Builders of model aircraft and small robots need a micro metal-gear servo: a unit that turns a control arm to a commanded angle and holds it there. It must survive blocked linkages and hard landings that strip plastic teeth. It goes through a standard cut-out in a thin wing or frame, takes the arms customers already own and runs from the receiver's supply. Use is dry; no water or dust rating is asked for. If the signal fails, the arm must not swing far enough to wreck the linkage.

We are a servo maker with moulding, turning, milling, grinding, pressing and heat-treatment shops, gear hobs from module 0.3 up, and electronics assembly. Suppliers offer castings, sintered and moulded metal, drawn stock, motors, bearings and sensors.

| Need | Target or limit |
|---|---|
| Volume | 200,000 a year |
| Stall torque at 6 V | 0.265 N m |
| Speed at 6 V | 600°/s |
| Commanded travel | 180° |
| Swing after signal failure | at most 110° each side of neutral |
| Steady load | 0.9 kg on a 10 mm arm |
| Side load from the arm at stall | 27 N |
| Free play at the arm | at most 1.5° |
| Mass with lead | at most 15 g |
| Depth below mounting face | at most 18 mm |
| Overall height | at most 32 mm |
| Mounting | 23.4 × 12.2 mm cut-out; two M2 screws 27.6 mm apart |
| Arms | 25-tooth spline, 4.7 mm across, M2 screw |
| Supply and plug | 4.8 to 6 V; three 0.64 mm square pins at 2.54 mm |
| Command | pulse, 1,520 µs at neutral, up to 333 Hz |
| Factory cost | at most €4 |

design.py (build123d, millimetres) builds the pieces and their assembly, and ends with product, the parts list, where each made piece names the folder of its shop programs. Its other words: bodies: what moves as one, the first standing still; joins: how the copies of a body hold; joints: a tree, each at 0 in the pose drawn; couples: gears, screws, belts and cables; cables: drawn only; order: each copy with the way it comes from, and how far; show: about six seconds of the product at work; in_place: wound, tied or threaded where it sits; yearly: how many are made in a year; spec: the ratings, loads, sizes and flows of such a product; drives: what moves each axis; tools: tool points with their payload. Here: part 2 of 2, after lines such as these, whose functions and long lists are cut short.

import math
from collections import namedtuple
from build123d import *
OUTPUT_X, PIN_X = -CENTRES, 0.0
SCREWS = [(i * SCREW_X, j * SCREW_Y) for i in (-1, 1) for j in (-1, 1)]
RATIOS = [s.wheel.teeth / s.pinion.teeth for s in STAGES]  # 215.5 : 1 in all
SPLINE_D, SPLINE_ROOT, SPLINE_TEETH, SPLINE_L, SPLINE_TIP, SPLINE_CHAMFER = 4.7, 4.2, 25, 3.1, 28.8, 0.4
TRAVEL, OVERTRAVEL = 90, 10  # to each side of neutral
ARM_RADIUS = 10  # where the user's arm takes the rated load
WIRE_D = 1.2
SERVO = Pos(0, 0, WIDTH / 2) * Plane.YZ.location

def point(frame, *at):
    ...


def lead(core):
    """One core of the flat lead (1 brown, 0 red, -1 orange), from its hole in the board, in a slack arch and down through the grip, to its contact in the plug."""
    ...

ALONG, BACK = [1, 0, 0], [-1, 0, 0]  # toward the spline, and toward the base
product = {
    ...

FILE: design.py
    "couples": [
        {"follows": "third gear", "drive": "output", "ratio": -RATIOS[3], "between": ["Third gear-1", "Output wheel-1"]},
        {"follows": "second gear", "drive": "third gear", "ratio": -RATIOS[2], "between": ["Second gear-1", "Third gear-1"]},
        {"follows": "first gear", "drive": "second gear", "ratio": -RATIOS[1], "between": ["First gear-1", "Second gear-1"]},
        {"follows": "rotor", "drive": "first gear", "ratio": -RATIOS[0], "between": ["Motor pinion-1", "First gear-1"]},
    ],
    # Stall at 6 V: 2.3 mN m x 0.838 (fuse, bridge and lead) x 215.5 x 0.9^4 (four meshes) = 0.272 N m, which the controller trims to 0.265.
    # Speed: 26400 rpm x 0.94 (drag) / 215.5 = 690 degrees a second.
    "drives": [{"joint": "output", "by": ["Motor-1", "Motor rotor-1"], "rated": 0.1, "peak": 0.265, "speed": 690, "brake": False}],
    # 2.7 kg cm at stall; a third of that is the steady load
    "tools": [{"on": "Output shaft-1", "at": point(SERVO, OUTPUT_X - ARM_RADIUS, 0, SPLINE_TIP - SPLINE_L / 2), "payload_kg": 0.9}],
    # Rails: VBAT, 4.8 to 6 V and 1.7 A at stall, from the receiver by the red (plus) and brown (ground) cores of the lead,
    #   the red one through the resettable fuse F1, which feeds all that follows;
    #   +3V3, 5 mA, from the regulator U2, for the controller U1 and the potentiometer.
    # Motor: an H-bridge of 3 A MOSFETs, on the two tabs that are soldered through the board. The controller drives all four gates,
    #   with dead time and a brake state; each leg is wired so that its two switches cannot be on together.
    # Heat: the controller works it out from duty and speed; after 2 s of stall, or under a lasting overload, it cuts back to what the winding bears.
    #   If the program or the bridge fails, F1 is there to open. The controller reads VBAT behind F1 through a divider, to trim the torque at stall.
    # Potentiometer: three pins through the board, to +3V3, the controller's analogue input and ground.
    # Command: the orange core, through R1 to the controller's timer gate. There is no holding brake or stop button: the supply is cut.
    "cables": [{"d": WIRE_D, "finish": colour, "through": lead(core)} for core, colour in ((1, "#8e4a42 plastic"), (0, "#ee3a36 plastic"), (-1, "#f7933a plastic"))],
    "order": [
        {"put": ["Middle case-1"]},
        {"put": ["Spindle bush-1"], "from": BACK, "travel": 15},
        {"put": ["Gear pin-1"], "from": ALONG, "travel": 6},
        {"group": "motor", "steps": [
            {"put": ["Motor-1", "Motor rotor-1"]},
            {"put": ["Motor pinion-1"], "from": ALONG, "travel": 4}]},
        {"put": ["@motor"], "from": BACK, "travel": 18},
        {"put": ["First gear-1"], "from": ALONG, "travel": 12},
        {"put": ["Second gear-1"], "from": ALONG, "travel": 12},
        {"put": ["Third gear-1"], "from": ALONG, "travel": 10},
        # The spindle is pressed in with its flat in line with the shaft's; grease keeps the washer on it
        {"group": "output gear", "steps": [
            {"put": ["Output shaft-1"]},
            {"put": ["Output spindle-1"], "from": BACK, "travel": 6},
            {"put": ["Bearing inner ring-1", "Bearing outer ring-1"], "from": BACK, "travel": 16},
            {"put": ["Output wheel-1"], "from": BACK, "travel": 14},
            {"put": ["Thrust washer-1"], "from": BACK, "travel": 10}]},
        {"put": ["@output gear"], "from": ALONG, "travel": 16},
        {"put": ["Top cover-1"], "from": ALONG, "travel": 16},
        # With the output at neutral in both its bearings, the potentiometer is pushed on at mid travel, and glued where the spindle centres it
        {"put": ["Potentiometer-1", "Potentiometer shaft-1"], "from": BACK, "travel": 14},
        # The board comes with the lead on it, which is laid along the tongue; tabs and pins are soldered from the open side
        {"group": "board", "steps": [
            {"put": ["Board-1"]},
            {"put": ["Fuse-1"], "from": ALONG, "travel": 4}]},
        {"put": ["@board"], "from": BACK, "travel": 6},
        {"put": ["Bottom cover-1"], "from": BACK, "travel": 8},
        {"put": [f"Case screw-{k + 1}" for k in range(len(SCREWS))], "from": BACK, "travel": 22},
        {"put": ["Label-1"], "from": ALONG, "travel": 10},
        # The plug comes crimped on the lead, which is soldered to the board before the case is closed
        {"put": ["Plug housing-1", "Plug contact-1", "Plug contact-2", "Plug contact-3"], "from": [0, 0, 1], "travel": 12},
        {"put": ["Tie-1"], "in_place": "wound"},
    ],
    "show": [
        {"move": {"output": TRAVEL}, "seconds": 1.2},
        {"move": {"output": -TRAVEL}, "seconds": 2},
        {"move": {"output": TRAVEL / 2}, "seconds": 1.3},
        {"move": {"output": -TRAVEL / 3}, "seconds": 0.8},
        {"move": {"output": 0}, "seconds": 0.7},
    ],
    "spec": {
        "grams": 13,
        "volts": 6,
        "loads": [{"joint": "output", "newton_metres": 0.265},
                  {"on": "Output shaft-1", "newtons": 27, "way": [0, 0, -1], "at": point(SERVO, OUTPUT_X, 0, SPLINE_TIP - SPLINE_L / 2)}],
    },
}
